Subject: Wire-free robotic mower for small gardens

Hello,

We sell cordless garden tools under our own brand and have them made under contract. Our customers with small gardens want a robotic mower but won't bury a boundary wire. Please design one for lawns up to 400 m², covered within a day, with trees and house walls close by. We plan 60,000 a year.

It has to run on the 20 V pack our customers already own (18 V nominal, 4 Ah, 76 x 58 x 113 mm, 660 g). The pack slides on along a T-shaped spine and takes three blades 0.8 mm thick at 14 mm pitch. One charge must give an hour's mowing at an average draw of 65 W. It must also use our existing dock: a tongue 62 mm wide, centred 110.5 mm above the ground, with a contact on each flank, giving 20 V at 1.5 A.

It should cut at least 160 mm wide, at 30 to 60 mm, set without tools in steps of 6 mm or less. Lawns slope up to 15° and have humps of 35 mm, which the blades must not strike.

The mower stays outdoors all season and gets hosed down, so IP56. Keep it within 650 x 520 x 320 mm and 12.5 kg, so that one person can carry it. People will grab it by the tail (110 N), it will push its nose into things (100 N), and the stop button will be hit hard (150 N).

It must meet EN 50636-2-107. Fingers must not reach the blades from the side, and the blades must stop within 2 s of a stop or a lift.

The manufacturer works in metal and plastics, with presses, machining, casting, moulding, printing, welding, painting and electronics assembly, and buys motors, bearings and other standard parts from the usual suppliers.

Regards,
Product management, garden

# The design

**What the lawn asks for**

The slope sizes the drive. At 12.5 kg and 15°, with rolling resistance in grass taken as a tenth of the weight, the mower needs 123 N × (0.259 + 0.097) = 44 N. On wheels of 107.5 mm radius that is 2.3 N m each.

The pack holds 18 V × 4 Ah = 72 Wh, so 65 W lasts 1.1 h. Most of that has to go to cutting.

**Three wheels, with the weight on the driven pair**

Two driven wheels steer by their difference in speed, and a caster trails. If the drive wheels carried only half the weight, the slope would ask a grip of 44 / (61 × 0.97) = 0.74, too much for wet grass. I put them at the front with the motors and main board beside them. They then carry an estimated 79%, and the grip needed on the level split falls to 0.47. Climbing moves some weight back to the caster, so the tyres get two staggered rows of 26 spikes.

The cutter stands 134 mm behind the axle and 54 mm right of centre. That leaves the left side for the battery well and brings the blades nearer one edge of the lawn. The caster swivels 306 mm behind the axle and passes 7 mm clear of the blade shield.

**Finding the way without a wire**

A satellite receiver alone loses its fix beside walls and under trees. A camera alone has few landmarks on open grass. I use both. The antenna sits in a plastic dome, the highest point of the mower, on a 134 mm steel ground plane. The camera looks 21° down from the nose under a hood. Wheel odometry and an inertial sensor bridge the gaps.

**Driving the wheels**

A bought 36 mm gearmotor gives 0.46 N m, a fifth of what is needed. A larger gearmotor with the wheel on its own shaft would put the wheel's overhang on the gearbox bearings. Instead, two sintered spur stages (18:42 and 17:49) add 6.7:1. At 92% efficiency that gives 2.8 N m continuous at 35 rpm, or 0.39 m/s.

The wheel has its own 12 mm stainless spindle in two 6001 bearings. With the whole 123 N on the outer edge of one tread, 56 mm beyond the outer bearing, the spindle sees 6.8 N m, or 40 MPa, and that bearing about 375 N.

At the 6 N m peak the spindle's flats press with about 30 MPa, which would creep in polypropylene. A die-cast aluminium hub takes that pressure and passes the torque on through an 18 mm hexagon at under 10 MPa.

**Cutting without hitting hard**

A rigid steel bar of 180 x 40 x 2 mm would meet a stone with about 14 J at 2,800 rpm. Three hinged blades of 2.5 g each fold back instead. They sweep 180 mm, and their motor (0.2 N m, 59 W) drives the disc directly. Both long edges are sharpened, so the disc can run either way.

The glass-filled PP shield ends in 44 tines. The gaps are at most 11.4 mm, less than the 12 mm test finger. The toes hang 5 mm below the blades, so a broad hump lifts the cutter before a blade touches it.

A hump narrower than the toes' 186 mm ring would still reach the blades once a toe had passed over it, and a hand could reach them under the toes. So a glide plate of 1.2 mm stainless steel, 172 mm across, lies under the disc, level with the toes. It is screwed to four bosses of the shield and stands still, which saves a bearing among the clippings. Its edge stays 7 mm from the toes. Where that ring opens between two toes, nothing thicker than 10.9 mm passes.

The blades reach 4 mm beyond the plate. Three blades at 2,800 rpm pass 140 times a second, and the mower moves 390 / 140 = 2.8 mm between passes, so a stalk that stands up in the ring is met at least once.

**Setting the height and riding over humps**

A height motor would need power, sealing and a controller for something done a few times a year. A hand knob turns an acetal cam through 270°, which gives 30 mm in seven settings 5 mm apart. Each setting has a level landing, so the load can't turn the cam back. On the 26° ramps, 25 N asks about 25 × 0.020 × tan 37° = 0.4 N m.

The cam raises a lifter on two 8 mm rods. The motor's cup slides a further 15 mm inside the lifter's sleeve. A toe pushes up nearly 100 mm off the axis, so at a friction of 0.3 a sleeve shorter than 2 × 0.3 × 100 = 60 mm would jam. This one is 100 mm long.

**Keeping the hose out**

Most of the electronics share one dry room between tub and deck. A soft EPDM seal sits astride the tub's wall, its ridge squeezed from 3.1 to 2.4 mm. The moving cutter passes the floor through a rubber bellows, the spindles through lip seals. A rubbing seal on the caster's stem would hold the stem up and spoil the lift signal, so a soft plug closes the tower above it instead.

The battery well counts as wet. It has a closed floor with a gasket under the terminals, and a standpipe drains it through the tub.

**Stopping**

The stop button's magnet faces two Hall sensors, and so does the magnet in the caster's stem, which drops 5 mm when the tail is lifted. Either pair brakes all three motors through comparators and gates, without the controller. The inertial sensor adds lifts by the nose or a side. Braking shorts the motor phases.

That alone would let the mower creep down a slope, so each wheel motor also has a spring-applied brake, which shuts when its current stops. On 15° each wheel has to hold 123 × 0.259 × 0.1075 / 2 = 1.7 N m. The brake's 0.04 N m on the rotor becomes 0.04 × 19.2 × 6.7 = 5.1 N m at the wheel, still under the 6 N m peak. Held open at 1 W each, the two take 2 W of the 65 W, which comes off the cutter's share.

**Materials and tools at 60,000 a year**

At a minute a shot, 60,000 tubs take 1,000 machine hours, so one mould for each large part is enough. The tub is PP-GF30 for stiffness. The skirt is impact PP because it gets bumped. The deck and the covers on it are ASA, which stands up to sun. Gear cases, lifter and bridge are PA6-GF30, because they carry load. Moulding asks for draft, even walls of about 2 to 4 mm and slides for side openings. Blades, terminals and the glide plate are stamped, and foam gaskets are die-cut.

Motors, bearings, lip seals, O-rings, camera, antenna, magnets and screws are bought.

**Leads, assembly and service**

Each wheel motor has one lead. The cutter has two, looped for 45 mm of travel and gripped by combs. The deck's leads have about 200 mm of slack, so the deck can be lifted and unplugged.

The tub takes skirt, drives, charging socket, main board, caster and cutter. The deck is built up separately, plugged in, and held by 13 screws from below. Guard, wheels, blade disc, glide plate, battery and hatch follow. Each blade changes with one screw, once the glide plate's four are out.

**Check against the brief**

- Size: met, 576 x 457 x 283 mm within 650 x 520 x 320 mm.
- Mass: not shown. The estimate of 11.5 kg is only 8% under the 12.5 kg limit, so the parts have to be weighed.
- Cutting width: met, 180 mm swept for 160 mm asked.
- Height: met, 30 to 60 mm in 5 mm steps (6 mm allowed), by hand.
- Humps: to be tested. At the lowest cut the toes and the glide plate can rise to 25 + 15 = 40 mm, enough for a 35 mm hump, broad or narrow. Even a crest rounded to 10 mm rises only 10 - √(10² - 5.45²) = 1.6 mm into the widest opening between them, and the blades run 5 mm up. The plate's drag has to be tested too.
- Slope: torque met, 2.8 against 2.3 N m; grip on wet grass to be tested.
- Running time: met by calculation with a new pack, 1.1 h at 65 W; a pack that has lost a tenth of its capacity just falls short. Whether the hour must hold for such packs is a question for the buyer.
- 400 m² in a day: to be tested. One hour sweeps 0.39 × 0.18 × 3,600 = 253 m² before overlap, and a recharge takes about 3 h.
- Trees and house walls: not shown. How far camera, odometry and inertial sensor carry the mower without a satellite fix has to be tried on such lawns.
- Pack and dock: met for the sizes given. The well of 82 x 72 mm takes the pack's 76 x 58 mm, with 0.8 mm blades at 14 mm pitch. The contact leaves stand 58 mm apart for the 62 mm tongue. The spine's section and the tongue's thickness and length are still needed from the buyer.
- Finger access from the side: to be tested. The comb's gaps of 11.4 mm stop a 12 mm finger, and so does the opening of 10.9 mm beside the glide plate for a hand that reaches under the toes. There a round fingertip gets about 4 mm in, and the blades run 5 mm up. Whether enough grass still reaches the blades has to be tested.
- Blade stop: to be tested, estimated at 0.3 s from the trip. A slow lift by the nose or a side trips the inertial sensor only at 25° of tilt; if that comes too late for the 2 s, the threshold must be lowered.
- IP56, EN 50636-2-107 and the loads on tail, nose and button: to be tested.

Some weak spots stay open. An uncut strip of about 85 mm remains at a wall on the right and 190 mm on the left; the buyer has yet to say if that will do. The seal's squeeze may fall to about 11% at the nose, where the deck yields and needs deeper ribs or another screw. The wheel brakes also hold while the mower is off, so it has to be carried, not pushed. Backing up a slope of 17° leaves the caster an estimated 5 N, close to the 3.5 N that reads as a lift, so the caster needs a softer spring or more of the mower's weight on it.

design.py (build123d, millimetres) builds the pieces and their assembly, and ends with product, the parts list, where each made piece names the folder of its shop programs. Its other words: bodies: what moves as one, the first standing still; joins: how the copies of a body hold; joints: a tree, each at 0 in the pose drawn; stops: copies that meet at the end of a range; couples: gears, screws, belts and cables; followers: pushed along until they touch; rolls: how it runs on the floor; springs: their two ends; cables: drawn only; order: each copy with the way it comes from, and how far; show: about six seconds of the product at work; along: threaded on before the wire is fixed; slings: cloth or cord fast to two bodies; yearly: how many are made in a year; spec: the ratings, loads, sizes and flows of such a product; drives: what moves each axis; tools: tool points with their payload. Part 1 of 4:

FILE: design.py
"""Wire-free robotic lawn mower. The nose points to -y, its left is +x, and the drive axle lies at y = 0."""
from functools import cache
from math import acos, atan2, cos, degrees, hypot, pi, radians, sin, tan

from build123d import *


def both(half):
    """An outline from its half on +x."""
    return half + [(-p[0], *p[1:]) for p in reversed(half) if p[0]]


def pairs(*spots):
    """Each spot and its twin on the other side."""
    return [(side * x, y) for x, y in spots for side in (1, -1)]


def rect(width, length, r=0, x=0, y=0):
    return [(x + i * width / 2, y + j * length / 2, r) for i, j in ((-1, -1), (1, -1), (1, 1), (-1, 1))]


def ring(radius, count, start=0, about=(0, 0)):
    turns = [radians(start + 360 * k / count) for k in range(count)]
    return [(about[0] + radius * cos(a), about[1] + radius * sin(a)) for a in turns]


# ---------------------------------------------------------------- axes
WHEEL_R = 107.5
KNOB_AT = (-54, 65)
DOME_AT = (0, 288)
CUTTER_AT = (-54, 134)
CASTER_AT = (0, 306)
CUT_LOW, CUT_HIGH, CUT_STEPS, KNOB_TURN, FLOAT = 30, 60, 7, 270, 15
LIFT = CUT_HIGH - CUT_LOW
DECK_Z, DECK_TILT = 231, 3
ON_DECK = Pos(0, 0, DECK_Z) * Rot(DECK_TILT, 0, 0)
POD_FOOT, POD_TILT = (-107.5, 190.5), 21
IN_POD = Pos(0, *POD_FOOT) * Rot(90 + POD_TILT, 0, 0)

# thread-forming screws: diameter, then head, pilot hole, clearance hole and boss
BIG, MID, SMALL = 4.2, 3.5, 2.9
HEAD = {BIG: 8, MID: 6.6, SMALL: 5.5}
PILOT = {BIG: 3.3, MID: 2.8, SMALL: 2.3}
CLEAR = {BIG: 4.6, MID: 4, SMALL: 3.4}
BOSS = {BIG: 9, MID: 7.5, SMALL: 6.2}
BOARD_T = 1.6
BEARING_D, SEAT_GRIP = 28, 0.08  # the outer ring of a 6001 bearing, and its interference in a moulded seat
GASKET_T, GASKET_SET = 1.5, 1.2  # solid rubber, free and squeezed
FOAM_T, FOAM_SET = 2, 1.3  # closed-cell foam, for wide faces
FILLET, ROOT_R = 1.5, 0.8  # in the inside corners of walls, and at the roots of ribs
GATE_FLAT = 0.6  # a flat so deep keeps a gate's vestige off the next piece
WASHER_T = 0.8  # a nylon sealing washer lies under each screw that passes from the wet side to the dry

# ---------------------------------------------------------------- chassis tub; outlines are (x, y, corner radius), side lines (y, z, radius)
TUB_WALL, TUB_SIZE_Z, FLOOR_Z, RAISED_Z = 4, 140, 60, 125
TUB_PLAN = both([(117, -147, 20), (158, -101.5, 12), (158, 190, 25), (66, 336, 20)])
TUB_KEEL = [(-160, 102.5), (-124, FLOOR_Z, 12), (360, FLOOR_Z), (360, 240), (-160, 240)]
TUB_RIM = [(-170, 116.5), (-104.5, 182, 15), (130, 182, 200), (380, 203)]
TUB_RELIEF = [(-200, 57), (-124, 57, 2), (-124, 29, 8), (47, 29, 96), (47, 178, 10), (200, 178), (200, 420), (-200, 420)]  # room for cutter and caster
DRIVE_X = 128
DRIVE_BAY = [(-115.5, 40), (-114.5, 150.5, 43), (63, 150.5, 6), (64.5, 40)]
TONGUE, FLANGE_T, FLANGE_Z = 3, 3.5, 179
FLANGE_SCREWS = pairs((166.5, -48), (166.5, 40), (166.5, 102))
WELLS = [(spot, 152) for spot in pairs((85, -112)) + [(0, -94)]] + [(spot, 192) for spot in pairs((88, 265), (42, 315))]  # with the height of their tops
SKIRT_SCREWS = pairs((141, 192), (110, 236), (72, 296))
GUARD_SCREWS = [(-112.5, -111), (0, -111), (112.5, -111)]
RIB_T, RIB_H = 2.4, 6.5
FLOOR_RIBS = [(x, -39, RIB_T, 128) for x in (-72, -36, 36, 72)] + [(0, y, 248, RIB_T) for y in (-94, -56)] + [(102, y, 106, RIB_T) for y in (85, 120, 155)]  # middle and size
RAISED_RIBS = [(0, 202, 250, RIB_T), (0, 250, 190, RIB_T)] + [(x, 226, RIB_T, 48) for x in (-90, -40, 40, 90)]
COMBS, COMB_Z, COMB_LEADS = (118, 176), 140, {"cutter": (22, 5), "cutter halls": (30, 3.5), "lift": (37, 3.5)}  # their y, the leads' height, each lead's x and size
BREATHER_AT, BREATHER_D = (65, 226), 12
SEAL_CROWN, SEAL_SET, SEAL_LEG, SEAL_BACK, SEAL_RIDGE = 3.1, 2.4, 1, 1.2, (1.4, 2.4)  # the ridge lies between these depths in the wall
DRAIN_AT, DRAIN_D, DRAIN_FOAM, DRAIN_SET = (125, 102), 5.5, 3, 2  # a standpipe leads water from the battery well out through the floor

# ---------------------------------------------------------------- deck and top shell
DECK_WALL, PLATE_Z, LOW_Z, HEM_END = 3, 187.4, 219.5, -78
DECK_HALF = [(118, -148.5, 21), (177, -83, 8), (177, 197, 14), (73, 347, 16)]
DECK_PLAN = both(DECK_HALF)
DECK_ROOM = both([(203, -203), (203, -76), (177, -76)] + DECK_HALF[2:])
DECK_LINE = [(-170, 124.1), (-106.7, PLATE_Z, 20.4), (-66, PLATE_Z, 10), (-14, LOW_Z, 20), (197, LOW_Z, 100), (380, 231)]
DECK_HEM = [(-170, 95), (-90, 176), (110, 176, 6), (130, 147, 6), (154, 147, 6), (180, 180.5, 6), (380, 197)]
PLATEAU_PLAN = [(92, -72, 14), (157, -22, 12), (157, 41.5, 4), (42.5, 41.5, 2), (42.5, 135, 4), (13, 135, 4), (13, 204, 20), (-141, 204, 20),
                (-141, 138, 8), (-157, 124, 8), (-157, -22, 12), (-92, -72, 14)]
PLATEAU_LINE = [(-90, 185)] + [(y, DECK_Z + y * tan(radians(DECK_TILT)), r) for y, r in ((-26, 12), (230, 0))]
SHELF, SHELF_Z = rect(80, 36, 5, 0, -42), 222  # under the hood
DECK_RIBS = [(0, 33, 310, 1.8), (-57, 104.5, 196, 1.8), (-108.5, 142, 61, 1.8), (-108.5, 187, 61, 1.8), (-78, 153.5, 1.8, 98)]  # middle and size
NOSE_RIBS = [(x, -114, 2, 54, 153) for x in (-108, -85, -43, 0, 43, 85, 108)] + [(0, -112, 270, 2, 160)] + [(x, -92, 2, 54, 160) for x in (-132, 132)]  # middle, size and lower edge
TAIL_STEP, TAIL_STEP_Y = 1, 281
DOME_PAD_Z, PAD_Z = 229.5, 223.5
PORT_AT, PORT_D, PORT_SEAT, PORT_END = (118, 226), 14, PAD_Z - 7, PAD_Z - 11
PORT_CAP = [(106, 214, 6), (152, 214, 5), (129, 249, 6), (106, 249, 6)]
RAIN_PAD, RAIN_PINS = rect(30, 16, 7, -105, 228), [(-112, 228), (-98, 228)]
RAIN_SEAL, RAIN_SEAL_SEAT = (3, 1.5), (5.4, 2)  # an O-ring under each electrode's head, above its knurl; its seat's diameter and depth
SHELL_WALL, SHELL_RIM = 2.8, 8
SHELL_PLAN = both([(0, -155, 3000), (119, -152, 26), (221, -68, 30), (221, 64, 3), (175, 114, 3), (150, 122)])
SHELL_LINE = [(-175, 124), (-108, 192.5, 200), (-57, 229.5, 30), (150, 244.5)]
SHELL_BANDS = [((0, -109, 192), 0, 0.16), ((175, -56, 230), 0.5, 0.19), ((175, -50, 231), 0.31, 0.07)]  # a point, and the rise along x and y
SHELL_GAP = both([(43.6, -108.6), (43.6, -72.8), (92.5, -72.8, 14), (157.9, -22.4, 12), (157.9, 140)])
FENDER_TAB, FENDER_WINDOW = [(-68, 226), (-64, 216.5, 2), (-29, 218, 2), (-28, 226)], rect(9, 3, 0.5, -50.5, 222)
SHELL_SCREWS = [(spot, PLATE_Z) for spot in pairs((146, -91))] + [(spot, LOW_Z) for spot in pairs((167, 16), (167, 88))]

# ---------------------------------------------------------------- guard, skirt and charging socket
GUARD_WALL, GUARD_Z, GUARD_DRAFT, TOOTH_PITCH, TOOTH_W = 3, 56.4, 0.6, 37.5, 8
GUARD_BAND = both([(41, 77.5, 8), (66, 89, 8), (121, 89, 8), (150, GUARD_Z), (164, GUARD_Z), (126, 99, 14), (64, 99, 10), (41, 86.5, 10)])  # x, z
GUARD_SEAM = both([(41, 82.6, 9), (65, 94.6, 9), (124, 94.6, 11), (153.2, 62), (154.2, 62), (124.4, 95.4, 11.8), (64.8, 95.4, 9.8), (40.8, 83.4, 8.2)])  # x, z
GUARD_FRONT = [(-152, 105), (-151, 86, 30), (-142, 50), (-80, 50), (-80, 105)]
WING = [(128, 84.5), (152, GUARD_Z + 0.2), (198, GUARD_Z + 0.2, 3), (198, 68, 4), (188, 90, 5), (128, 90)]  # x, z
WING_FRONT = [(-141.5, 50), (-142, 65, 3), (-133, 70, 3), (-129, 96), (-80, 96), (-80, 50)]
WING_BACK = [(-103, 40), (-105, 66), (-119, 90), (-121, 130)]
SKIRT_WALL, SKIRT_Z, SKIRT_EAVE, SKIRT_PITCH, SKIRT_TAB_T = 4, 58, 129, 0.4, 4
SKIRT_PLAN = both([(217, -20), (217, 282, 25), (153, 364, 16), (46, 422, 20)])
SKIRT_FRONT = [(112, 45), (121.5, 88, 20), (123.5, 121, 6), (150, 142, 10), (260, 175), (460, 175), (460, 45)]  # it leans 3 degrees or more for the mould's shut-off
SKIRT_POCKETS = [[(185, 168, 3), (213, 162, 3), (208, 248, 3), (182, 233, 3)], [(170, 262, 3), (208, 276, 3), (147, 354, 3), (112, 333, 3)]]
POCKET_Z = 131.5
SOCKET_Z, SOCKET_RIM, SOCKET_MOUTH, SOCKET_DEPTH, SOCKET_WALL = 110.5, (99, 32), (72, 26), 33, 2.5
SOCKET_Y = -147 + TUB_WALL + (TUB_SIZE_Z - SOCKET_Z) * tan(radians(1))
IN_SOCKET = Pos(0, SOCKET_Y, SOCKET_Z) * Rot(90, 0, 0)
SOCKET_SEAM, SEAM_W, SEAM_DEEP = rect(105, 38, 8), 1.2, 0.6
SOCKET_FLANGE, SOCKET_EAR_Z, SOCKET_SCREWS = rect(113, 43, 6), 95, pairs((45.5, -122))
WEDGE_X, WEDGE_Z, WEDGE_ANGLE = (52, 57), (92, 129), 2  # a wedge behind each end of the flange presses it to the nose
SOCKET_FOAM, SOCKET_SET, SOCKET_HOLE = 3, 2, 3.7
CONTACT_T, CONTACT_W, CONTACT_R, CONTACT_X, CONTACT_HOLE = 0.5, 20, 2, 17, 5
CONTACT_RUN = [(15, 105), (18, -60), (7, 0)]  # each straight, and the bend that follows it

# ---------------------------------------------------------------- camera pod; in IN_POD z looks out of the lens
POD_W, POD_H, POD_DEPTH, POD_WALL, BEZEL_DEPTH = 85.4, 62.3, 30, 2.5, 7
BEZEL = [(-40, 2.5, 1.5), (40, 2.5, 1.5), (40, 59.8, 6), (-40, 59.8, 6)]
SCOOP, LENS_Y, LENS_COLLAR, WINDOW_D, WINDOW_Z, BARREL_D = rect(73, 28, 6, 0, 43), 45.5, 18.5, 15, -3, 12
WINDOW_H, WINDOW_R, WINDOW_T = 2.8, 21, 1.8  # the window's height, the radius of both its faces, and its wall
LENS_SEAL, LENS_SEAL_SEAT = (BARREL_D, 1.5), (14.4, -5)  # an O-ring on the barrel shuts the room behind the window; its seat's diameter and floor
BEZEL_SCREWS, BEZEL_SEAT = pairs((33, 12.5)), -4.5
MODULE_SCREWS, MODULE_Z, MODULE_BACK = pairs((13, LENS_Y)), -22, -33
POD_SCREWS, HOOD_SCREWS, POD_CABLE, POD_HOLE = pairs((29, -84)), pairs((28, -45)), (0, -45), 13  # the hole passes the camera's plug
HOOD_W, HOOD_WALL, HOOD_END = 92.4, 2.4, 1.5  # its back ends in a land of 1, not in a feather edge
HOOD_LINE = [(-162, 240), (-90, 270, 8), (30, 221)]
HOOD_HEM = [(-170, 251), (-138.3, 251), (-124.5, 216, 5), (-75, 198.3), (-71.5, 198.3), (-26, 230.2), (40, 233.6)]

# ---------------------------------------------------------------- controls, in ON_DECK
CONSOLE_PLAN = [(-139.5, 104, 22), (-92, 104, 14), (-78, 112, 14), (12.5, 112, 24), (12.5, 203.5, 20), (-139.5, 203.5, 20)]
CONSOLE_H, CONSOLE_WALL, CONSOLE_SET, CONSOLE_SINK = 10, 2.5, 1.2, 0.8
CONSOLE_SCREWS, STOP_SCREWS = [(-62, 118.5), (-16, 118.5), (-64, 196), (-12, 196)], [(-116, 110.5), (-92, 196.5)]  # beside the gasket and beside the stop button; their bosses stand on the deck
STOP_AT, STOP_H, STOP_TRAVEL, STOP_WALL, STOP_COLLAR = (-108, 155), 19, 5, 2.8, 1.55
STOP_PLAN = rect(44, 78, 17, *STOP_AT)
STOP_SPRINGS, STOP_MAGNET = [(STOP_AT[0], STOP_AT[1] + d) for d in (-24, 24)], STOP_AT
PANEL_AT = (-37, 156)
PANEL_HOLE, KEYPAD, KEYPAD_T = rect(75, 64, 3, *PANEL_AT), rect(72, 68, 8, -39, 158), 0.2
DISPLAY_AT, DISPLAY_T = (-38, 146), 1
DISPLAY = rect(54, 26, 5, *DISPLAY_AT)
KEYS = [(-62 + 16 * k, 178) for k in range(4)]
KEY_BOARD, KEY_BOARD_HOLES, KEY_H, KEY_HOLE = (72, 60), pairs((31.5, -25), (31.5, 11)), 9.5, 13
KEY_BOARD_Z = CONSOLE_H - KEYPAD_T - 0.2 - KEY_H  # the keys stand 0.2 under the film
HATCH_WALL, HATCH_H, HATCH_OPEN = 2.5, 16, 100
HATCH_PLAN = [(44, 30), (153, 30), (153, 205, 26), (44, 205, 22)]
HATCH_LINE = [(43, -30), (43.5, 7.5, 5), (66, HATCH_H + 0.6, 6), (80, HATCH_H + 6), (220, HATCH_H + 6), (220, -30)]
HATCH_HEM = [(20, 0), (56, 0, 3), (68, -13.5, 3), (230, -22)]
HINGE, HINGE_X, NOTCH_W, PIN_D, PIN_L = (49, 4.5), 103, 18, 4, 30
LATCH_AT, LATCH_TRAVEL, LATCH_STEM = (98.5, 181), 5, (7, 14)
BOLT_TOP, NOSE_TOP, NOSE_Y, KEEPER_Y = HATCH_H - HATCH_WALL - 0.2, 6.5, 198.5, 196
LATCH_FOOT = BOLT_TOP - 1.5
LATCH_SPRING = (LATCH_AT[0] + 10.5, 173, 10.4)  # its seat
BAY_AT, BAY, BAY_Z, COAMING_H = (98.5, 119), (82, 72), 120, 11.5
MOUTH, MOUTH_Z = rect(85, 89, 8, BAY_AT[0], 113.5), 205  # 18 for a finger ahead of the pack and 25 for the thumb behind it
PACK, PACK_Z, BLADE_ROW, BLADE_PITCH = (76, 58, 113), 130, 138, 14
PAD, PAD_AT = (44, 16, 10), (BAY_AT[0], 101)
TERMINAL_PLAN, TERMINAL_SLOT, TERMINAL_Z = rect(62, 15, 3), rect(33, 8.4, 1.5), BAY_Z + FOAM_SET
TERMINAL_EARS, ON_TERMINALS = pairs((25, 0)), Pos(BAY_AT[0], BLADE_ROW, TERMINAL_Z)
TERMINAL_SCREWS = [(BAY_AT[0] + x, BLADE_ROW + y) for x, y in TERMINAL_EARS]
KNOB_D, SCALE_D, KNOB_SEAT_Z, KNOB_RIM, KNOB_TOP, KNOB_BAR = 62, 74, 230.5, 232.2, 249, (56, 14)
KNOB_STEM, KNOB_DRIVE, KNOB_PLAY, KNOB_GRIP, KNOB_BOSS_Z = 18, (12.8, 3.6), 0.1, 14, 225  # the drive is a round with a flat, and slips into the knob

# ---------------------------------------------------------------- antenna and boards
DOME_D, DOME_Z, DOME_EAVE, DOME_TOP, DOME_WALL, PEDESTAL_D = 152, 246.5, 270.5, 283, 2.5, 98
PEDESTAL_TOP, PEDESTAL_RIM, DOME_SCREWS, PEDESTAL_SCREWS = 252.5, 73, ring(60, 4, 45), ring(37, 3, 90)
PLANE_D, PLANE_T = 134, 0.8
MAIN_BOARD, MAIN_AT, MAIN_HOLES = (220, 74), (0, -15, 74), pairs((105, -32), (105, 32)) + [(0, -32), (0, 32)]
VISION_BOARD, VISION_AT, VISION_HOLES = (130, 46), (0, 1, 215), pairs((60, -18), (60, 18))
GNSS_BOARD, GNSS_Z, GNSS_HOLES, GNSS_COAX = (56, 44), 241, pairs((24, 0)), (-10, -2)
MAIN_PLUGS = {"rain": (-92, 28), "stop": (-78, 28), "vision": (-60, 28), "keys": (-40, 28), "lift": (-18, 28), "cutter halls": (18, 28), "cutter": (50, 28), "battery": (88, 28),
              "charger": (76, -30), "left": (22, -28), "right": (-22, -28)}
VISION_PLUGS, KEY_PLUG = {"camera": (-30, 15), "main": (-30, -15), "receiver": (30, -15), "service": (30, 15)}, (26, -2)
# The linear Hall sensors see 25 mT at rest, and the mower runs only between 15 and 35. The stop button trips after 1.3 mm; pressed at any edge until that
#   meets the deck, its middle has gone 2.5 mm (49 mT). The caster trips after 1.8 of its 5 mm.
HALL_BOARD, HALL_REACH = (36, 26), 7  # the sensors lie that far to one side of its middle, its holes to the other
HALL_HOLES, STOP_HALL, LIFT_HALL = pairs((13.5, HALL_REACH)), (STOP_MAGNET[0], STOP_MAGNET[1] + HALL_REACH, 235.5), (CASTER_AT[0], CASTER_AT[1] - HALL_REACH, 173.2)

# ---------------------------------------------------------------- drive units and wheels, along z from the mower's middle plane
MODULE_1, PINION_N, LAY_N, MODULE_2, LAY_PINION_N, GEAR_N = 1, 18, 42, 1.25, 17, 49
LAY_Y = -MODULE_2 * (LAY_PINION_N + GEAR_N) / 2
MOTOR_Y = LAY_Y - MODULE_1 * (PINION_N + LAY_N) / 2
CASE_R, CASE_WALL, CASE_Z, CASE_FACE, PLATE_T = 42, 3.2, DRIVE_X + FOAM_SET, 162, 3.5
CASE_PLAN = [(-CASE_R, MOTOR_Y - CASE_R, 41.9), (CASE_R, MOTOR_Y - CASE_R, 41.9), (CASE_R, CASE_R, 12), (-CASE_R, CASE_R, 12)]
MOUNT_SCREWS, MOUNT_Z, PLATE_SCREWS = pairs((32, -58), (29, 29)), 141, pairs((17, -91))
MOTOR_HOLE, MOTOR_SCREWS = rect(50, 52, 10, 0, -75), ring(14, 4, 45, (0, MOTOR_Y))
STAGE_1, STAGE_2, LAYSHAFT = (136.4, 144.6), (146, 156), (6, 30, 130.5)
BEARING_Z, SEAL_Z, HUB_Z, SPINDLE_END = (133, 160), 170, 178, 204
SPINDLE_D, GEAR_SEAT_D, GEAR_FLAT, WHEEL_FLAT, COLLAR_D, HUB_TAPER = 12, 14, 6, 4.5, 16, 0.6
GEAR_SPACER, GEAR_SPACER_L = (16, 14.2), STAGE_2[0] - BEARING_Z[0] - 8.1  # keeps the wheel gear against its collar
PINION_BORE, LAY_BORE, GEAR_BORE = (8.05, 3.02), LAYSHAFT[0] + 0.08, (GEAR_SEAT_D - 0.04, GEAR_FLAT)
TREAD, SPIKES, TYRE_R, RIM_R, FACE_R, FACE_Z, WEB_T = (185, 202, 219.5), 26, 97, 90, 87, 221, 4
FACE_WALL, POCKET_DEPTH, FACE_BORE, CAP_R, CAP_Z = 2.3, 9, 16.5, 19, 228.5
CAP_CATCH = 213.5
HUB_AF, HUB_NOSE_D, SPOKE_T = 18, 14, 2.8
NARROW_POCKET = [(29, -7.5, 2.5), (77, -3.2, 2.4), (77, 3.2, 2.4), (29, 7.5, 2.5)]
WIDE_POCKET = [(28, -10, 3), (35, -19, 3), (74.5, -19, 3), (79, 0, 50), (74.5, 19, 3), (35, 19, 3), (28, 10, 3)]
CORNER_POCKET = [(36, 12.6, 2.5), (76.5, 8.8, 2.5), (72.5, 32.5, 50), (58, 50.6, 2.5)]
FACE_SCREWS, SPIKE_PHASE, WHEEL_TURN = ring(26, 3, 27), 8.15, {1: 75, -1: 68}

# ---------------------------------------------------------------- cutter and height setting
ROD_D, ROD_Z, ROD_L, ROD_X, ROD_Y = 8, 127, 90, 50, -25  # midway between the cam's push and the cutter's weight, so that neither cocks the lifter
RODS = pairs((ROD_X, ROD_Y))
ROD_SEAT, ROD_SLOT, ROD_ROOM = ROD_D + 0.25, 1.2, 0.7  # the bridge takes one rod in a round seat and the other in one that is so much longer; room over their ends
BOSS_Z, BUSH_Z, LIFTER_Z, LIFTER_TOP, BRIDGE_Z, BRIDGE_T = 137, 138, 140.5, 178, 216, 3.5
SLEEVE_Z, SLEEVE_WALL, SLEEVE_HOLE = 78, 3.3, 78  # 100 of guide for a push 100 off the axis: the cup slides at any friction under 0.45
BRIDGE_LEGS = [(CUTTER_AT[0] + d, 72) for d in (-ROD_X, ROD_X)]
CAM_Z, CAM_R, RAMP_W, RAMP_Z, RAMP_ANGLE, CAM_TOP, DETENT_R, BALL_D, BALL_Z = 138, 22, 3.5, 146, 26, 222, 16, 5, 136.4
CUP_D, CUP_Z, CUP_WALL, FLOAT_POSTS, POST_D = 68, 56, 3.5, pairs((33, 33)), 6.4
SHIELD_R, SHIELD_T, SHIELD_RIM, CUTTER_SCREWS = 100, 3, 38, ring(18, 4, 45)
CLAMP_SCREWS = [spot for turn in (-65, 0, 65) for spot in ring(51.5, 2, turn)]  # three in each half, the outer ones near its ends
CLAMP_BEAD = (44.8, 1, 0.4)  # radius, width and height of the bead that alone presses the bellows' lip
TINES, TINE_T, TINE_R, TINE_Z = 44, 2.8, 93, 25  # gaps under 12, and toes 5 under the blades
MOTOR_SEAL, CLAMP_T, HUB_T, SHOULDER_D = (43, 2), 2.3, 6.5, 12
BELLOWS_R, BELLOWS_LIP, BELLOWS_T, FOLDS = (38.6, 44.6), 46.5, 1.2, 5
DISC_R, DISC_Z, DISC_T, HUB_SEAT, HUB_SCREWS, HUB_BORE = 76, 31.2, 3.5, 40, ring(13.5, 3, 30), (8.06, 3.53)
BLADE, BLADE_T, BLADE_EYE, BLADE_HOLE, BLADE_R, BLADES, BEVEL = (35, 18), 0.6, 9.5, 6.2, 64, 3, 20
GLIDE_R, GLIDE_T, GLIDE_SEAT, GLIDE_SCREWS = 86, 1.2, 28.8, ring(96.2, 4, 45)  # the blades reach 4 past its edge; each screw takes the place of a toe

# ---------------------------------------------------------------- caster
CASTER_R, CASTER_W, TRAIL, DROP, STEM_D, STEM_HOLE, AXLE_D, RUNNING = 45, 32, 28, 5, 10, 9.9, 8, 0.2
CROWN_Z, FORK_GAP, FORK_T, FORK_RIB_Z, TOWER_Z, TOWER_D, STEM_TOP = 97, 33.6, 4.2, 107, (119, 155), 33.4, 166
BUSH_FLANGE, BUSH_L, THRUST_WASHER = (15, 1), 5, (20, 10.5, 2)
TOWER_RIM, PLUG_WALL, PLUG_GRIP, PLUG_FLANGE = TOWER_Z[1] + 4, 1.8, 0.25, (31.4, 1.5)  # a soft plug shuts the tower over the upper bearing
FORK_TOP = TOWER_Z[0] - BUSH_FLANGE[1] - THRUST_WASHER[2]
SPACER, SPACER_L = (14, 11), TOWER_Z[1] - TOWER_Z[0] - 16

# springs: outside diameter, wire, coils, free length, fitted length
STOP_SPRING = (9, 0.7, 6, 26, STOP_H - STOP_WALL)
BOLT_SPRING = (5, 0.5, 9, 19, 14)
DETENT_SPRING = (4.8, 0.6, 5, 10, 7.65)
CASTER_SPRING = (20, 1, 3, 15, FORK_TOP - FORK_RIB_Z)  # light, so that the caster stays up while the mower faces down a slope


# ================================================================ sketch helpers
def outline(points, inset=0.0):
    """A closed outline with rounded corners, moved inward by inset."""
    spots = [Vector(p[0], p[1]) for p in points]
    hand = 1 if sum(a.cross(b).Z for a, b in zip(spots, spots[1:] + spots[:1])) > 0 else -1
    corners = []
    for k, p in enumerate(points):
        come, go = (spots[k] - spots[k - 1]).normalized(), (spots[(k + 1) % len(spots)] - spots[k]).normalized()
        turn = atan2(come.cross(go).Z, come.dot(go))
        left = Vector(-(come + go).Y, (come + go).X).normalized()
        corner = spots[k] + left * (hand * inset / cos(turn / 2))
        way = 1 if turn > 0 else -1
        r = max(p[2] - way * hand * inset, 0.3) if len(p) > 2 and p[2] else 0
        reach = r * tan(abs(turn) / 2)
        corners.append((corner - come * reach, corner + left * (way * r * (1 / cos(turn / 2) - 1)), corner + go * reach, r))
    edges = []
    for (start, middle, end, r), after in zip(corners, corners[1:] + corners[:1]):
        if r:
            edges.append(Edge.make_three_point_arc(start, middle, end))
        edges.append(Edge.make_line(end, after[0]))
    return Wire(edges)


def lofted(points, levels, on=Plane.XY):
    """The outline through levels (z, inset)."""
    return Solid.make_loft([on.offset(z) * outline(points, inset) for z, inset in levels], ruled=True)


def drafted(points, z0, z1, draft=1.0, inset=0.0, at=None, on=Plane.XY):
    """The outline from z0 to z1, true to size at z0 or at; it narrows toward +z by the draft."""
    true = z0 if at is None else at
    return lofted(points, [(z, inset + (z - true) * tan(radians(draft))) for z in (z0, z1)], on)


def slab(points, z0, z1, inset=0.0, on=Plane.XY):
    return Solid.extrude(on.offset(z0) * Face(outline(points, inset)), on.z_dir * (z1 - z0))


def across(points, inset=0.0, x0=-300, x1=300):
    """A side outline (y, z) drawn out along x."""
    return slab(points, x0, x1, inset, Plane.YZ)


def under(line, inset=0.0, drop=0.0):
    """All that lies under a side line."""
    line = [(p[0], p[1] - drop, *p[2:]) for p in line]
    return across([(-320, -100), (-320, line[0][1] - 1), *line, (520, line[-1][1] - 1), (520, -100)], inset)


def turned(points, inset=0.0):
    """A profile (r, z) revolved about z."""
    return Solid.revolve(Plane.XZ * Face(outline(points, inset)), 360, Axis.Z)


def post(d, z0, z1, draft=0.6, at=(0, 0)):
    """A round post, d across at z1, that thickens toward z0 by the draft."""
    foot = d / 2 + abs(z1 - z0) * tan(radians(draft))
    return Pos(*at) * turned([(0, z0), (foot, z0), (d / 2, z1), (0, z1)])


def bore(d, z0, z1, at=(0, 0), lead=0.0, draft=0.0):
    """A hole from its mouth at z0 to z1, with a lead-in; it narrows inward by the draft."""
    way = 1 if z1 > z0 else -1
    mouth = [(0, z0), (d / 2 + lead, z0), (d / 2, z0 + way * lead)] if lead else [(0, z0), (d / 2, z0)]
    return Pos(*at) * turned(mouth + [(d / 2 - abs(z1 - z0) * tan(radians(draft)), z1), (0, z1)])


def bearing_seat(mouth, floor, at=(0, 0)):
    return bore(BEARING_D - SEAT_GRIP, mouth, floor, at, 0.5)


def bosses(screw, spots, root, tip):
    return [post(BOSS[screw], root, tip, at=spot) for spot in spots]


def pilots(screw, spots, mouth, end):
    return [bore(PILOT[screw] + 0.1, mouth, end, spot, 0.4, 0.6) for spot in spots]


def holes(screw, spots, z0, z1):
    return [bore(CLEAR[screw], z0, z1, spot) for spot in spots]


def flatted(d, flat, z0, z1, draft=0.0):
    """A round of d with one flat, at that distance from its axis toward +x; it narrows upward by the draft."""
    cutter, ends = rect(d, 2 * d, 0, flat + d / 2), (min(z0, z1) - 1, max(z0, z1) + 1)
    return bore(d, z0, z1, draft=draft) - (drafted(cutter, *ends, -draft, at=z0) if draft else slab(cutter, *ends))


def ribs(count, r0, r1, thick, root, tip, start=0):
    """Radial ribs, that thick at their tips."""
    rib = drafted(rect(r1 - r0, thick, 0, (r0 + r1) / 2), root, tip, 0.6 if tip > root else -0.6, at=tip)
    return [Rot(0, 0, start + 360 * k / count) * rib for k in range(count)]


def corners(part, where=lambda middle: True, inside=True):
    """The sharp inside edges of a solid, or the outside ones, chosen by where their middles lie."""
    normals, sharp = {}, []
    for face in part.faces():
        for edge in face.edges():
            if edge.length > 0.01 and where(edge @ 0.5):
                normal = face.normal_at(edge @ 0.5)
                other = normals.setdefault(edge, normal)
                if normal.get_angle(other) > 25 and (normal.cross(other).dot(edge % 0.5) < 0) == inside:
                    sharp.append(edge)
    return sharp


def near(point, spots, reach):
    return any(hypot(point.X - x, point.Y - y) < reach for x, y in spots)


def eased(room, radius, where=lambda middle: True):
    """A room with its edges rounded, so that it leaves fillets where it is cut out."""
    return room.fillet(radius, corners(room, where, inside=False))


def shifted(spots, by):
    return [(p[0] + by[0], p[1] + by[1], *p[2:]) for p in spots]


def gear_face(module, teeth, backlash=0.12):
    """Involute teeth of 20 degrees; one of them points to -y."""
    pitch = module * teeth / 2
    base, tip, root = pitch * cos(radians(20)), pitch + module, pitch - 1.25 * module
    roll = lambda r: tan(acos(base / r)) - acos(base / r)
    half = lambda r: (pi * module / 2 - backlash) / (2 * pitch) + roll(pitch) - roll(max(r, base))
    edges = []
    for k in range(teeth):
        middle = 2 * pi * k / teeth - pi / 2
        spot = lambda r, side, more=0: Vector(r * cos(middle + side * half(r) + more), r * sin(middle + side * half(r) + more))
        radii = [root, (root + pitch) / 2, pitch, (pitch + tip) / 2, tip]
        points = [*[spot(r, -1) for r in radii], spot(tip, 0), *[spot(r, 1) for r in reversed(radii)], spot(root, 0, pi / teeth), spot(root, -1, 2 * pi / teeth)]
        edges += [Edge.make_three_point_arc(*points[i:i + 3]) for i in range(0, len(points) - 1, 2)]
    return Face(Wire(edges))


def beside(side):
    """The frame of the drive unit and wheel on that side: 1 left, -1 right."""
    return Pos(0, 0, WHEEL_R) * Rot(0, 90 * side, 0)


SIDES = (1, -1)
CUT = Mode.SUBTRACT


# ================================================================ chassis
def drive_bay(side, inset=0.0):
    """The bay in the tub's side that takes a gear case."""
    if inset:
        wall = drafted(rect(200, 500, 0, DRIVE_X + 100), 20, 180, 0.6, -inset, at=WHEEL_R)
        bay = across(DRIVE_BAY, -inset - 0.3, 100, 260) & wall
    else:
        bay = drafted(DRIVE_BAY, DRIVE_X, 260, -0.6, on=Plane.YZ)
    return bay if side > 0 else bay.mirror(Plane.YZ)


def tub_hull(inset=0.0):
    return drafted(TUB_PLAN, 50, 215, -1, inset, at=TUB_SIZE_Z) & across(TUB_KEEL, inset)


@cache
def tub_body(inset=0.0):
    """The tub as a solid, inset from its skin."""
    relief = drafted(TUB_RELIEF, 40, RAISED_Z + inset, 1, -inset, at=RAISED_Z)
    return tub_hull(inset).cut(relief, *[drive_bay(side, inset) for side in SIDES])


def socket_opening(reach=6):
    rim = rect(*SOCKET_RIM, 5)
    return IN_SOCKET * lofted(rim, [(-2, 1.6), (TUB_WALL + 0.5, 0), (reach, -0.02 * reach)])


def socket_surround(inset=0.0, draft=-1, reach=1):
    return IN_SOCKET * Rot(1, 0, 0) * drafted(SOCKET_SEAM, TUB_WALL - SEAM_DEEP, TUB_WALL + reach, draft, inset)


def wedge_y(z):
    """Where the socket's wedges meet the tub's channels."""
    return SOCKET_Y + SOCKET_SET + SOCKET_WALL + 0.3 + (z - WEDGE_Z[0]) * tan(radians(WEDGE_ANGLE))


def socket_channels():
    (inner, outer), foot, top = WEDGE_X, 70, WEDGE_Z[1] + 2
    nose, back = SOCKET_Y - 2.5, wedge_y(top) + RIB_T
    block = drafted([(inner, nose), (outer + RIB_T, nose), (outer + RIB_T, back, 1), (inner, back, 0.5)], foot, top, 0.6, at=top)
    slot = across([(nose - 5, foot - 1), (wedge_y(foot - 1), foot - 1), (wedge_y(top - 1), top - 1), (wedge_y(top) + 0.8, top + 0.2), (nose - 5, top + 0.2)])
    channel = (block - (slot & drafted(rect(2 * outer, 400), foot - 2, top + 1, -0.6, at=WEDGE_Z[0]))) & tub_hull(TUB_WALL / 2)
    return [channel, channel.mirror(Plane.YZ)]


def drain_bore(wall=0.0):
    return post(DRAIN_D + 2 * wall, FLOOR_Z - 1, BAY_Z - DECK_WALL - DRAIN_SET, 0.6, DRAIN_AT)


def well_floor(spot):
    return FLOOR_Z if spot[1] < 0 else RAISED_Z


def make_tub():
    inside, raised = TUB_WALL / 2, RAISED_Z + TUB_WALL / 2
    rods = shifted(RODS, CUTTER_AT)
    clamps, detent = shifted(CLAMP_SCREWS, CUTTER_AT), (KNOB_AT[0], KNOB_AT[1] - DETENT_R)
    hall, board = shifted([(x, -y) for x, y in HALL_HOLES], LIFT_HALL), shifted(MAIN_HOLES, MAIN_AT)
    low, high = TOWER_Z
    flange = drafted(DECK_PLAN, 150, 215, -1, DECK_WALL + 0.7, at=FLANGE_Z) & under(TUB_RIM, TONGUE) - under(TUB_RIM, TONGUE + FLANGE_T)
    beneath = under(TUB_RIM, TONGUE + FLANGE_T / 2)
    with BuildPart() as tub:
        add(tub_body() & under(TUB_RIM))
        fillet(corners(tub.part), 0.3 * TUB_WALL)
        # the flange has a fillet beneath it; above it the seal's leg stands in the corner
        add(flange & slab(rect(400, 450, 0, 0, 135), 150, 215))
        fillet(corners(tub.part, lambda p: p.Y > -89 and beneath.is_inside(p)), FILLET)
        add(flange)
        add(eased(tub_body(TUB_WALL), TUB_WALL / 4, lambda p: p.Z < 200), mode=CUT)
        add([post(16.5, well_floor(spot) + inside, top, 1, spot) for spot, top in WELLS])
        # bosses on the front floor
        add(bosses(SMALL, board, FLOOR_Z + inside, MAIN_AT[2]) + bosses(MID, GUARD_SCREWS, FLOOR_Z + inside, FLOOR_Z + 13.5))
        add([boss & tub_hull(inside) for boss in bosses(MID, SOCKET_SCREWS, FLOOR_Z, SOCKET_EAR_Z)] + socket_channels())
        add(drain_bore(3) & tub_hull(inside))
        add(drain_bore(), mode=CUT)
        # seats of the height setting, the skirt and the caster on the raised floor
        add([post(14.5, raised, BOSS_Z, at=spot) for spot in rods] + bosses(SMALL, clamps, raised, BOSS_Z) + bosses(MID, BRIDGE_LEGS, raised, BOSS_Z))
        add([post(14, raised, CAM_Z, at=KNOB_AT), post(7.8, CAM_Z - 1, CAM_Z + 12, at=KNOB_AT), post(9, raised, CAM_Z - 0.4, at=detent)])
        add(bosses(BIG, SKIRT_SCREWS, raised, RAISED_Z + 17) + [post(TOWER_D, raised, end, at=CASTER_AT) for end in (low, TOWER_RIM)])
        fillet(corners(tub.part, lambda p: min(abs(p.Z - z) for z in (FLOOR_Z + TUB_WALL, RAISED_Z, RAISED_Z + TUB_WALL)) < 0.1), 0.3 * TUB_WALL)
        add(bosses(SMALL, hall, raised, LIFT_HALL[2]))
        add([drafted(rect(w, l, 0, x, y), z + inside, z + TUB_WALL + RIB_H, 0.6, at=z + TUB_WALL + RIB_H)
             for z, row in ((FLOOR_Z, FLOOR_RIBS), (RAISED_Z, RAISED_RIBS)) for x, y, w, l in row])
        add([post(10, well_floor(spot) - 1, top - FLANGE_T, 1, spot) for spot, top in WELLS], mode=CUT)
        # two combs grip the leads that come from the cutter and the caster
        add([drafted(rect(27, RIB_T, 0, 29, y), raised, COMB_Z + 6, 0.6, at=COMB_Z + 6) for y in COMBS])
        add([drafted(rect(d - 0.3, 8, 0, x, y), COMB_Z - d / 2, COMB_Z + 7, -0.6) for y in COMBS for x, d in COMB_LEADS.values()], mode=CUT)
        add([Pos(*CASTER_AT) * rib for rib in ribs(4, 16, 30, 2, raised, high - 8, 45)])
        # seats of two 6001 bearings
        add([bearing_seat(low, low + 8, CASTER_AT), bearing_seat(TOWER_RIM, high - 8, CASTER_AT), post(BEARING_D - 2, high - 7, low + 7, at=CASTER_AT)], mode=CUT)
        add([bore(ROD_D - 0.08, BOSS_Z, ROD_Z, spot, 0.5) for spot in rods] + [bore(BALL_D + 0.2, CAM_Z, ROD_Z, detent)], mode=CUT)
        add([post(7.5, RAISED_Z - 1, CAM_Z - 3.5, at=KNOB_AT), bore(3, RAISED_Z, CAM_Z + 9.5, KNOB_AT)], mode=CUT)
        add([post(SLEEVE_HOLE, RAISED_Z + 5, RAISED_Z - 1, 2, CUTTER_AT), bore(BREATHER_D, RAISED_Z - 1, RAISED_Z + 5, BREATHER_AT)], mode=CUT)
        add(pilots(SMALL, board, MAIN_AT[2], FLOOR_Z + 3) + pilots(MID, GUARD_SCREWS, FLOOR_Z, FLOOR_Z + 11) + pilots(MID, SOCKET_SCREWS, SOCKET_EAR_Z, FLOOR_Z + 7)
            + pilots(SMALL, clamps, RAISED_Z, BOSS_Z - 2.5) + pilots(MID, BRIDGE_LEGS, BOSS_Z, RAISED_Z + 1.8) + pilots(BIG, SKIRT_SCREWS, RAISED_Z, RAISED_Z + 14)
            + pilots(SMALL, hall, LIFT_HALL[2], LIFT_HALL[2] - 12), mode=CUT)
        add(holes(BIG, FLANGE_SCREWS, FLANGE_Z - 5, FLANGE_Z + 1) + [bore(CLEAR[BIG], top - 5, top + 1, spot) for spot, top in WELLS], mode=CUT)
        # each gear case stands on four bosses, and its motor reaches in through the wall
        with Locations([beside(side) for side in SIDES]):
            add(bosses(BIG, MOUNT_SCREWS, DRIVE_X - 1, MOUNT_Z))
            add(pilots(BIG, MOUNT_SCREWS, MOUNT_Z, DRIVE_X - 1) + [drafted(MOTOR_HOLE, DRIVE_X - 6, DRIVE_X + 1, -1)], mode=CUT)
        add([socket_opening(), socket_surround() - socket_surround(SEAM_W, 1, 2)], mode=CUT)
    return tub.part


def tub_wall(outside, inside):
    return drafted(TUB_PLAN, 120, 215, -1, outside, at=TUB_SIZE_Z) - drafted(TUB_PLAN, 119, 216, -1, inside, at=TUB_SIZE_Z)


def make_main_seal():
    """A U section of soft EPDM, 30 Shore A, that sits astride the tub's wall; only its narrow ridge is squeezed, so that it doesn't lift the deck's nose."""
    with BuildPart() as seal:
        add(tub_wall(-SEAL_LEG, TUB_WALL + SEAL_LEG) & under(TUB_RIM, -SEAL_BACK))
        add(tub_wall(*SEAL_RIDGE) & under(TUB_RIM, -SEAL_CROWN))
        add(under(TUB_RIM, TONGUE - 0.3), mode=CUT)
        add(tub_wall(0, TUB_WALL) & under(TUB_RIM), mode=CUT)
    return seal.part


# ================================================================ deck
@cache
def deck_levels(inset=0.0, plan=tuple(DECK_PLAN)):
    """The low deck, its plateau and its four pads as solids, inset from their skin."""
    low = drafted(plan, 90, 240, 1, inset, at=182) & under(DECK_LINE, inset)
    plateau = (drafted(PLATEAU_PLAN, 180, 250, 1, inset, at=240) & under(PLATEAU_LINE, inset)) - post(SCALE_D + 2 * inset, 245, KNOB_SEAT_Z - inset, 1, KNOB_AT)
    pads = [drafted(SHELF, 190, SHELF_Z - inset, 1, inset, at=SHELF_Z), post(PEDESTAL_D + 3 - 2 * inset, 205, DOME_PAD_Z - inset, 2, DOME_AT),
            drafted(PORT_CAP, 205, PAD_Z - inset, 2, inset - 1, at=PAD_Z), drafted(RAIN_PAD, 205, PAD_Z - inset, 2, inset, at=PAD_Z)]
    return low, plateau, *pads


@cache
def deck_body(inset=0.0, plan=tuple(DECK_PLAN)):
    low, *raised = deck_levels(inset, plan)
    return low.fuse(*raised)


def hem_ends():
    """The side walls' front ends lean, so that the mould's halves shut off there."""
    top = PLATE_Z - DECK_WALL
    return drafted(rect(400, 10, 0, 0, HEM_END - 5), 172, top, 5, at=top)


def battery_bay(inset=0.0):
    return drafted(rect(*BAY, 8, *BAY_AT), BAY_Z + inset, 210, -0.6, inset, at=BAY_Z) + drafted(MOUTH, MOUTH_Z + inset, 262, -0.6, inset, at=LOW_Z)


def hinge_axis():
    return (ON_DECK * Pos(HINGE_X, *HINGE)).position


def keeper_window(y0, y1):
    top = (ON_DECK * Pos(0, NOSE_Y, NOSE_TOP)).position.Z + 0.3
    return drafted(rect(11.5, 6, 0.5, LATCH_AT[0], top - 3), -y1, -y0, 1, at=-KEEPER_Y, on=Plane.XZ)

def tail_steps():
    """The tail's sides stand a little proud behind the port."""
    skin = drafted(DECK_PLAN, 180, 240, 1, -TAIL_STEP, at=182) & under(DECK_LINE, drop=2)
    step = skin & drafted([(60, TAIL_STEP_Y - 40), (160, TAIL_STEP_Y + 29), (130, 364), (30, 295)], 179, 241, 1)
    return [step, step.mirror(Plane.YZ)]


def deck_rooms():
    """What is hollowed out of the deck, with fillets in its corners. The inner wall and the plateau's ribs stay."""
    low, plateau, *pads = deck_levels(DECK_WALL, tuple(DECK_ROOM))
    behind_nose = slab(rect(400, 450, 0, 0, 153), 100, 260)
    inner_wall = (drafted(TUB_PLAN, 170, 245, -0.5, -0.7, at=184) - drafted(TUB_PLAN, 169, 246, 0.5, 2.6, at=184)) & behind_nose
    stiffeners = [drafted(rect(w, l, 0, x, y), 220, 245, -0.6) - under(PLATEAU_LINE, drop=DECK_WALL + RIB_H) for x, y, w, l in DECK_RIBS]
    return [eased((low - inner_wall).solid(), FILLET, lambda p: p.Z > 184 and p.Y > -71),
            eased(plateau.cut(*stiffeners).solid(), 0.4 * DECK_WALL, lambda p: p.Z > 190 and abs(p.Z + DECK_WALL - KNOB_SEAT_Z) > 0.1),
            *[eased(pad, FILLET, lambda p: p.Z > 215) - inner_wall for pad in pads],
            under(TUB_RIM, -SEAL_SET) & slab(TUB_PLAN, 160, 215, -6) & Pos(0, -1) * behind_nose, hem_ends()]


def make_deck():
    roof, pin, skin = deck_body(DECK_WALL / 2), hinge_axis(), deck_body().solid()
    skin = skin.fillet(FILLET, corners(skin, lambda p: p.Z < KNOB_SEAT_Z - 1 and not 210 < p.Y < 255))  # a blend at the foot of the plateau and the tall pads
    coaming = drafted(MOUTH, LOW_Z - 1, 262, 0.6, -DECK_WALL - 0.3, at=LOW_Z) & ON_DECK * slab(rect(600, 600), -60, COAMING_H)
    lug = across([(pin.Y - 9, LOW_Z - 1), (pin.Y + 9, LOW_Z - 1), (pin.Y + 4.2, pin.Z + 4.2, 4.2), (pin.Y - 4.2, pin.Z + 4.2, 4.2)])
    rails = [(BAY_AT[0] + side * 22, BAY_AT[1] + BAY[1] / 2) for side in SIDES]
    pedestal, vision, hall = shifted(PEDESTAL_SCREWS, DOME_AT), shifted(VISION_HOLES, VISION_AT), shifted(HALL_HOLES, STOP_HALL)
    console = [(ON_DECK * Pos(*spot, -1.5)).position.to_tuple()[:2] for spot in CONSOLE_SCREWS + STOP_SCREWS]
    with BuildPart() as deck:
        add(skin.fuse(*tail_steps()) - under(DECK_HEM))
        # the inner wall presses the main seal; the side screws stand between the two walls
        for room in deck_rooms():
            add(room, mode=CUT)
        # ahead of that wall the plate itself presses the seal, ribbed to three screws
        add([drafted(rect(w, l, 0, x, y), z, PLATE_Z - 1, -0.6) & roof for x, y, w, l, z in NOSE_RIBS])
        hung = (bosses(BIG, FLANGE_SCREWS, 245, FLANGE_Z) + [post(BOSS[BIG], 235, top, at=spot) for spot, top in WELLS] + bosses(SMALL, POD_SCREWS, 190, PLATE_Z - 10)
                + bosses(SMALL, vision, 245, VISION_AT[2]) + bosses(SMALL, hall, 245, STOP_HALL[2])
                + [post(PORT_D + 5, 230, PORT_END, at=PORT_AT)] + [post(7, 230, PAD_Z - 8, at=spot) for spot in RAIN_PINS])
        add([boss & roof for boss in hung] + [post(KNOB_STEM + 8, KNOB_SEAT_Z - 1, KNOB_BOSS_Z, at=KNOB_AT)])
        # battery well and coaming
        add([battery_bay(-DECK_WALL) & slab(rect(600, 600), 100, LOW_Z - 1.5), coaming] + bosses(SMALL, TERMINAL_SCREWS, BAY_Z - 1, BAY_Z - 10))
        add(eased(battery_bay().solid(), FILLET, lambda p: p.Z < BAY_Z + 1), mode=CUT)
        fillet(corners(deck.part, lambda p: p.Y < 200 and abs(p.X) < 172 and not near(p, [KNOB_AT], 45) or near(p, [spot for spot, _ in WELLS], 6)), ROOT_R)
        # under the stop button: the Hall board's bosses, the springs' seats, and a thin place for the magnet's field
        add(bosses(SMALL, hall, STOP_HALL[2] + 2.5, STOP_HALL[2] + 10))
        add([post(6.6, seat.Z - 1.5, seat.Z + 2.5, at=(seat.X, seat.Y)) for seat in [(ON_DECK * Pos(*spot)).position for spot in STOP_SPRINGS]])
        add(drafted(rect(18, 10, 2, STOP_MAGNET[0], STOP_MAGNET[1] + 0.5), STOP_HALL[2], STOP_HALL[2] + 1.7), mode=CUT)
        add([post(7.5, 228, 245, 1, spot) & deck_body(DECK_WALL - CONSOLE_SINK) for spot in console], mode=CUT)
        # the pack's rails, hinge lugs and keeper
        add([drafted([(x + s * a, y + b) for a, b in ((1.5, 2), (1.5, -9), (-5, -9), (-5, -6), (-1.5, -6), (-1.5, 2))], BAY_Z - 1, BAY_Z + 56, 0.5, at=BAY_Z + 40)
             for (x, y), s in zip(rails, SIDES)])
        add([lug & drafted(rect(5.5, 40, 0, HINGE_X + side * (NOTCH_W / 2 - 3.35), pin.Y), LOW_Z - 2, 250, 0.6, at=pin.Z) for side in SIDES])
        add(drafted(rect(19, 3, 1, LATCH_AT[0], KEEPER_Y), LOW_Z - 1, 251, 0.6, at=246))
        add([keeper_window(KEEPER_Y - 3, KEEPER_Y + 3), Pos(pin) * Rot(0, 90, 0) * bore(PIN_D - 0.08, -12, 12)], mode=CUT)
        for (x, y), foot, depth in [(spot, FLANGE_Z, 16 if spot[1] < 0 else 34) for spot in FLANGE_SCREWS] + [(spot, top, 26 if spot[0] and spot[1] < 300 else 31) for spot, top in WELLS]:
            add(pilots(BIG, [(x, y)], foot, foot + depth), mode=CUT)
        add(pilots(SMALL, POD_SCREWS, PLATE_Z, PLATE_Z - 8) + pilots(SMALL, vision, VISION_AT[2], VISION_AT[2] + 12) + pilots(SMALL, hall, STOP_HALL[2], STOP_HALL[2] + 8.7)
            + pilots(SMALL, TERMINAL_SCREWS, BAY_Z, BAY_Z - 8), mode=CUT)
        add([bore(CLEAR[MID], z - 4, z + 1, spot) for spot, z in SHELL_SCREWS] + holes(MID, HOOD_SCREWS, SHELF_Z - 4, SHELF_Z + 1)
            + holes(MID, pedestal, DOME_PAD_Z - 4, DOME_PAD_Z + 1) + holes(MID, console, 230, 245), mode=CUT)
        add([bore(POD_HOLE, SHELF_Z - 4, SHELF_Z + 1, POD_CABLE), bore(16.3, DOME_PAD_Z - 4, DOME_PAD_Z + 1, DOME_AT), slab(PANEL_HOLE, 230, 245),
             slab(shifted(TERMINAL_SLOT, (BAY_AT[0], BLADE_ROW)), BAY_Z - 4, BAY_Z + 1), bore(DRAIN_D - 1, BAY_Z + 1, BAY_Z - 4, DRAIN_AT),
             bore(PORT_D + 0.1, PAD_Z, PORT_SEAT, PORT_AT, 0.4, 0.6), bore(PORT_D - 2.6, PORT_SEAT, PORT_END - 1, PORT_AT, 0.3),
             bore(KNOB_STEM + 0.4, KNOB_SEAT_Z - 8, KNOB_SEAT_Z, KNOB_AT), bore(KNOB_STEM + 3.2, KNOB_SEAT_Z, KNOB_SEAT_Z - 2.6, KNOB_AT, 0.3)]
            + [bore(3, PAD_Z + 1, PAD_Z - 9, spot) for spot in RAIN_PINS], mode=CUT)
        add([bore(RAIN_SEAL_SEAT[0], PAD_Z, PAD_Z - RAIN_SEAL_SEAT[1], spot, 0.2) for spot in RAIN_PINS], mode=CUT)
    return deck.part


@cache
def shell_valley(inset=0.0):
    """The trough between the shell's crest and the deck: a ledge at the nose, and a bevel along each corner and side."""
    trough = slab(rect(520, 420, 0, 0, -10), 140, 330)
    for (x, y, z), rise_x, rise_y in SHELL_BANDS:
        for side in SIDES if x else (1,):
            plane = Plane((side * x, y, z), z_dir=(-side * rise_x, -rise_y, 1))
            trough = trough.split(plane.offset(-inset), Keep.TOP)
    creases = [edge for edge in trough.edges() if sum(-0.999 < face.normal_at().Z < -0.5 for face in trough.faces() if edge in face.edges()) == 2]
    return trough.fillet(40 + inset, creases)


def shell_top(inset=0.0):
    return under(SHELL_LINE, inset) - shell_valley(inset)


def shell_plan(inset=0.0):
    return drafted(SHELL_PLAN, 120, 255, 0.6, inset, at=190)


def shell_hem():
    """All that lies under the shell's rim and its two side tabs."""
    return under(SHELL_LINE, drop=SHELL_RIM).cut(across(FENDER_TAB, 0, 213, 300), across(FENDER_TAB, 0, -300, -213))


def fender_windows(reach=225):
    return [across(FENDER_WINDOW, 0, side * 217, side * reach) for side in SIDES]


def make_top_shell():
    middle = shell_top(SHELL_WALL / 2)
    with BuildPart() as shell:
        add(shell_top() & shell_plan())
        add(shell_top(SHELL_WALL) & shell_plan(SHELL_WALL), mode=CUT)
        add(shell_hem() - shell_valley(SHELL_WALL), mode=CUT)
        add([slab(SHELL_GAP, 170, 260)] + fender_windows(), mode=CUT)
        add([post(BOSS[MID], 250, z, at=spot) & middle for spot, z in SHELL_SCREWS])
        add([drafted(rect(44, 1.8, 0, side * 197, y), 226, 250, -0.6) & middle for side in SIDES for y in (-14, 16, 50)])
        add([bore(PILOT[MID], z, z + 11, spot, 0.4) for spot, z in SHELL_SCREWS], mode=CUT)
    return shell.part


# ================================================================ guard, skirt and socket
def guard_body(inset=0.0, radius=0.0):
    """Band, teeth and wings as a solid, inset from their skin; as a room it has its front edges rounded."""
    roomy = lambda points: [(*p[:2], max(p[2], inset + 2 * radius)) if p[2:] else p for p in points]
    rounded = lambda part: eased(part.solid(), radius, lambda p: p.Y < -100) if radius else part
    along = lambda points, more=0: drafted(points, 95, 156, GUARD_DRAFT, inset + more, at=145, on=Plane.XZ)
    teeth = [along([(x - TOOTH_W / 2, GUARD_Z, 1.5), (x + TOOTH_W / 2, GUARD_Z, 1.5), (x + TOOTH_W / 2, top), (x - TOOTH_W / 2, top)])
             for x, top in ((TOOTH_PITCH * k, 84 if abs(k) < 2 else 95.5) for k in range(-3, 4))]
    comb = [tooth & across(GUARD_FRONT, inset + 0.8) for tooth in teeth]
    wing = rounded(along(roomy(WING)) & across(roomy(WING_FRONT), inset))
    return rounded(along(GUARD_BAND) & across(GUARD_FRONT, inset)).fuse(*comb, wing, wing.mirror(Plane.YZ))


def guard_back():
    """What the guard lies against: the tub, and the room of the wheels. The steps between them lean, for the mould's shut-off."""
    behind_wings = across(WING_BACK + [(0, 130), (0, 40)])
    behind_teeth = drafted(rect(250, 70, 0, 0, 75), 90, 126, 4, at=126, on=Plane.XZ)
    beneath_floor = drafted(TUB_PLAN, 50, 215, -1, at=TUB_SIZE_Z) & across([(-124, FLOOR_Z + 0.3), (-90, FLOOR_Z - 1.8), (-90, 70), (-124, 70)])
    return tub_hull().fuse(behind_wings, behind_teeth, beneath_floor)


def guard_tabs(inset=0.0):
    tab = lambda x: drafted(rect(12, FLOOR_Z - GUARD_Z, 0, x, (FLOOR_Z + GUARD_Z) / 2), 103, 128, -GUARD_DRAFT, inset, at=-GUARD_SCREWS[0][1], on=Plane.XZ)
    return [tab(x) for x, _ in GUARD_SCREWS]


def make_guard():
    with BuildPart() as guard:
        add(guard_body())
        add(guard_body(GUARD_WALL, ROOT_R) - across([(-150, 50), (-150, FLOOR_Z + 0.6), (-120, FLOOR_Z + 0.15), (-120, 50)], 0, -120, 120), mode=CUT)
        add([guard_back(), drafted(GUARD_SEAM, 135, 156, 0, on=Plane.XZ) - across(GUARD_FRONT, 0.5)], mode=CUT)
        add([tab - tub_hull() for tab in guard_tabs()])
        add(holes(MID, GUARD_SCREWS, 50, 62), mode=CUT)
    return guard.part


@cache
def skirt_body(inset=0.0):
    """The skirt as a solid, inset from its skin."""
    eave, ridge = 2.5 + inset, 95
    eave_z = SKIRT_EAVE - inset * 0.68
    hull = lofted(SKIRT_PLAN, [(SKIRT_Z - 10, inset - 0.35), (eave_z - 2, eave), (eave_z + 0.8, eave + 2), (eave_z + ridge * SKIRT_PITCH, eave + ridge)])
    pockets = [drafted([(side * x, y, r) for x, y, r in pocket], POCKET_Z - inset, 170, -5, -inset, at=POCKET_Z) for pocket in SKIRT_POCKETS for side in SIDES]
    return (hull & across(SKIRT_FRONT, inset)).cut(*pockets)


def skirt_opening(outset=0.0, z0=45):
    return drafted(TUB_PLAN, z0, 180, -1, -0.4 - outset, at=TUB_SIZE_Z)


def make_skirt():
    foot = RAISED_Z - SKIRT_TAB_T
    shelf = drafted(TUB_PLAN, foot, RAISED_Z, -1, -1.5, at=TUB_SIZE_Z) & slab(rect(400, 200, 0, 0, 282), 100, 140)
    with BuildPart() as skirt:
        add(skirt_body() & slab(rect(600, 900), SKIRT_Z, 200))
        add(skirt_body(SKIRT_WALL) - skirt_opening(SKIRT_WALL, foot), mode=CUT)
        add(skirt_opening(), mode=CUT)
        # an inner shelf lies under the tub's raised floor
        add(shelf.cut(drafted(TUB_PLAN, foot - 1, RAISED_Z + 1, -1, 25, at=RAISED_Z), post(38, RAISED_Z + 1, foot - 1, 1, CASTER_AT)))
        add(holes(BIG, SKIRT_SCREWS, foot - 1, RAISED_Z + 1) + [post(13, RAISED_Z + 1, foot - 1, 1, spot) for spot, _ in WELLS], mode=CUT)
    return skirt.part


def socket_room(outset=0.0):
    mouth, flare = rect(*SOCKET_MOUTH, 2), rect(SOCKET_RIM[0] - 4, SOCKET_RIM[1] - 3.4, 3)
    sections = [(mouth, -SOCKET_DEPTH - outset, 0.4), (mouth, -11 - outset / 2, 0), (flare, -0.5, 0)]
    return Solid.make_loft([Pos(0, 0, z) * outline(points, inset - outset) for points, z, inset in sections], ruled=True)


def contact_spots():
    return pairs((CONTACT_X + CONTACT_HOLE, 0))
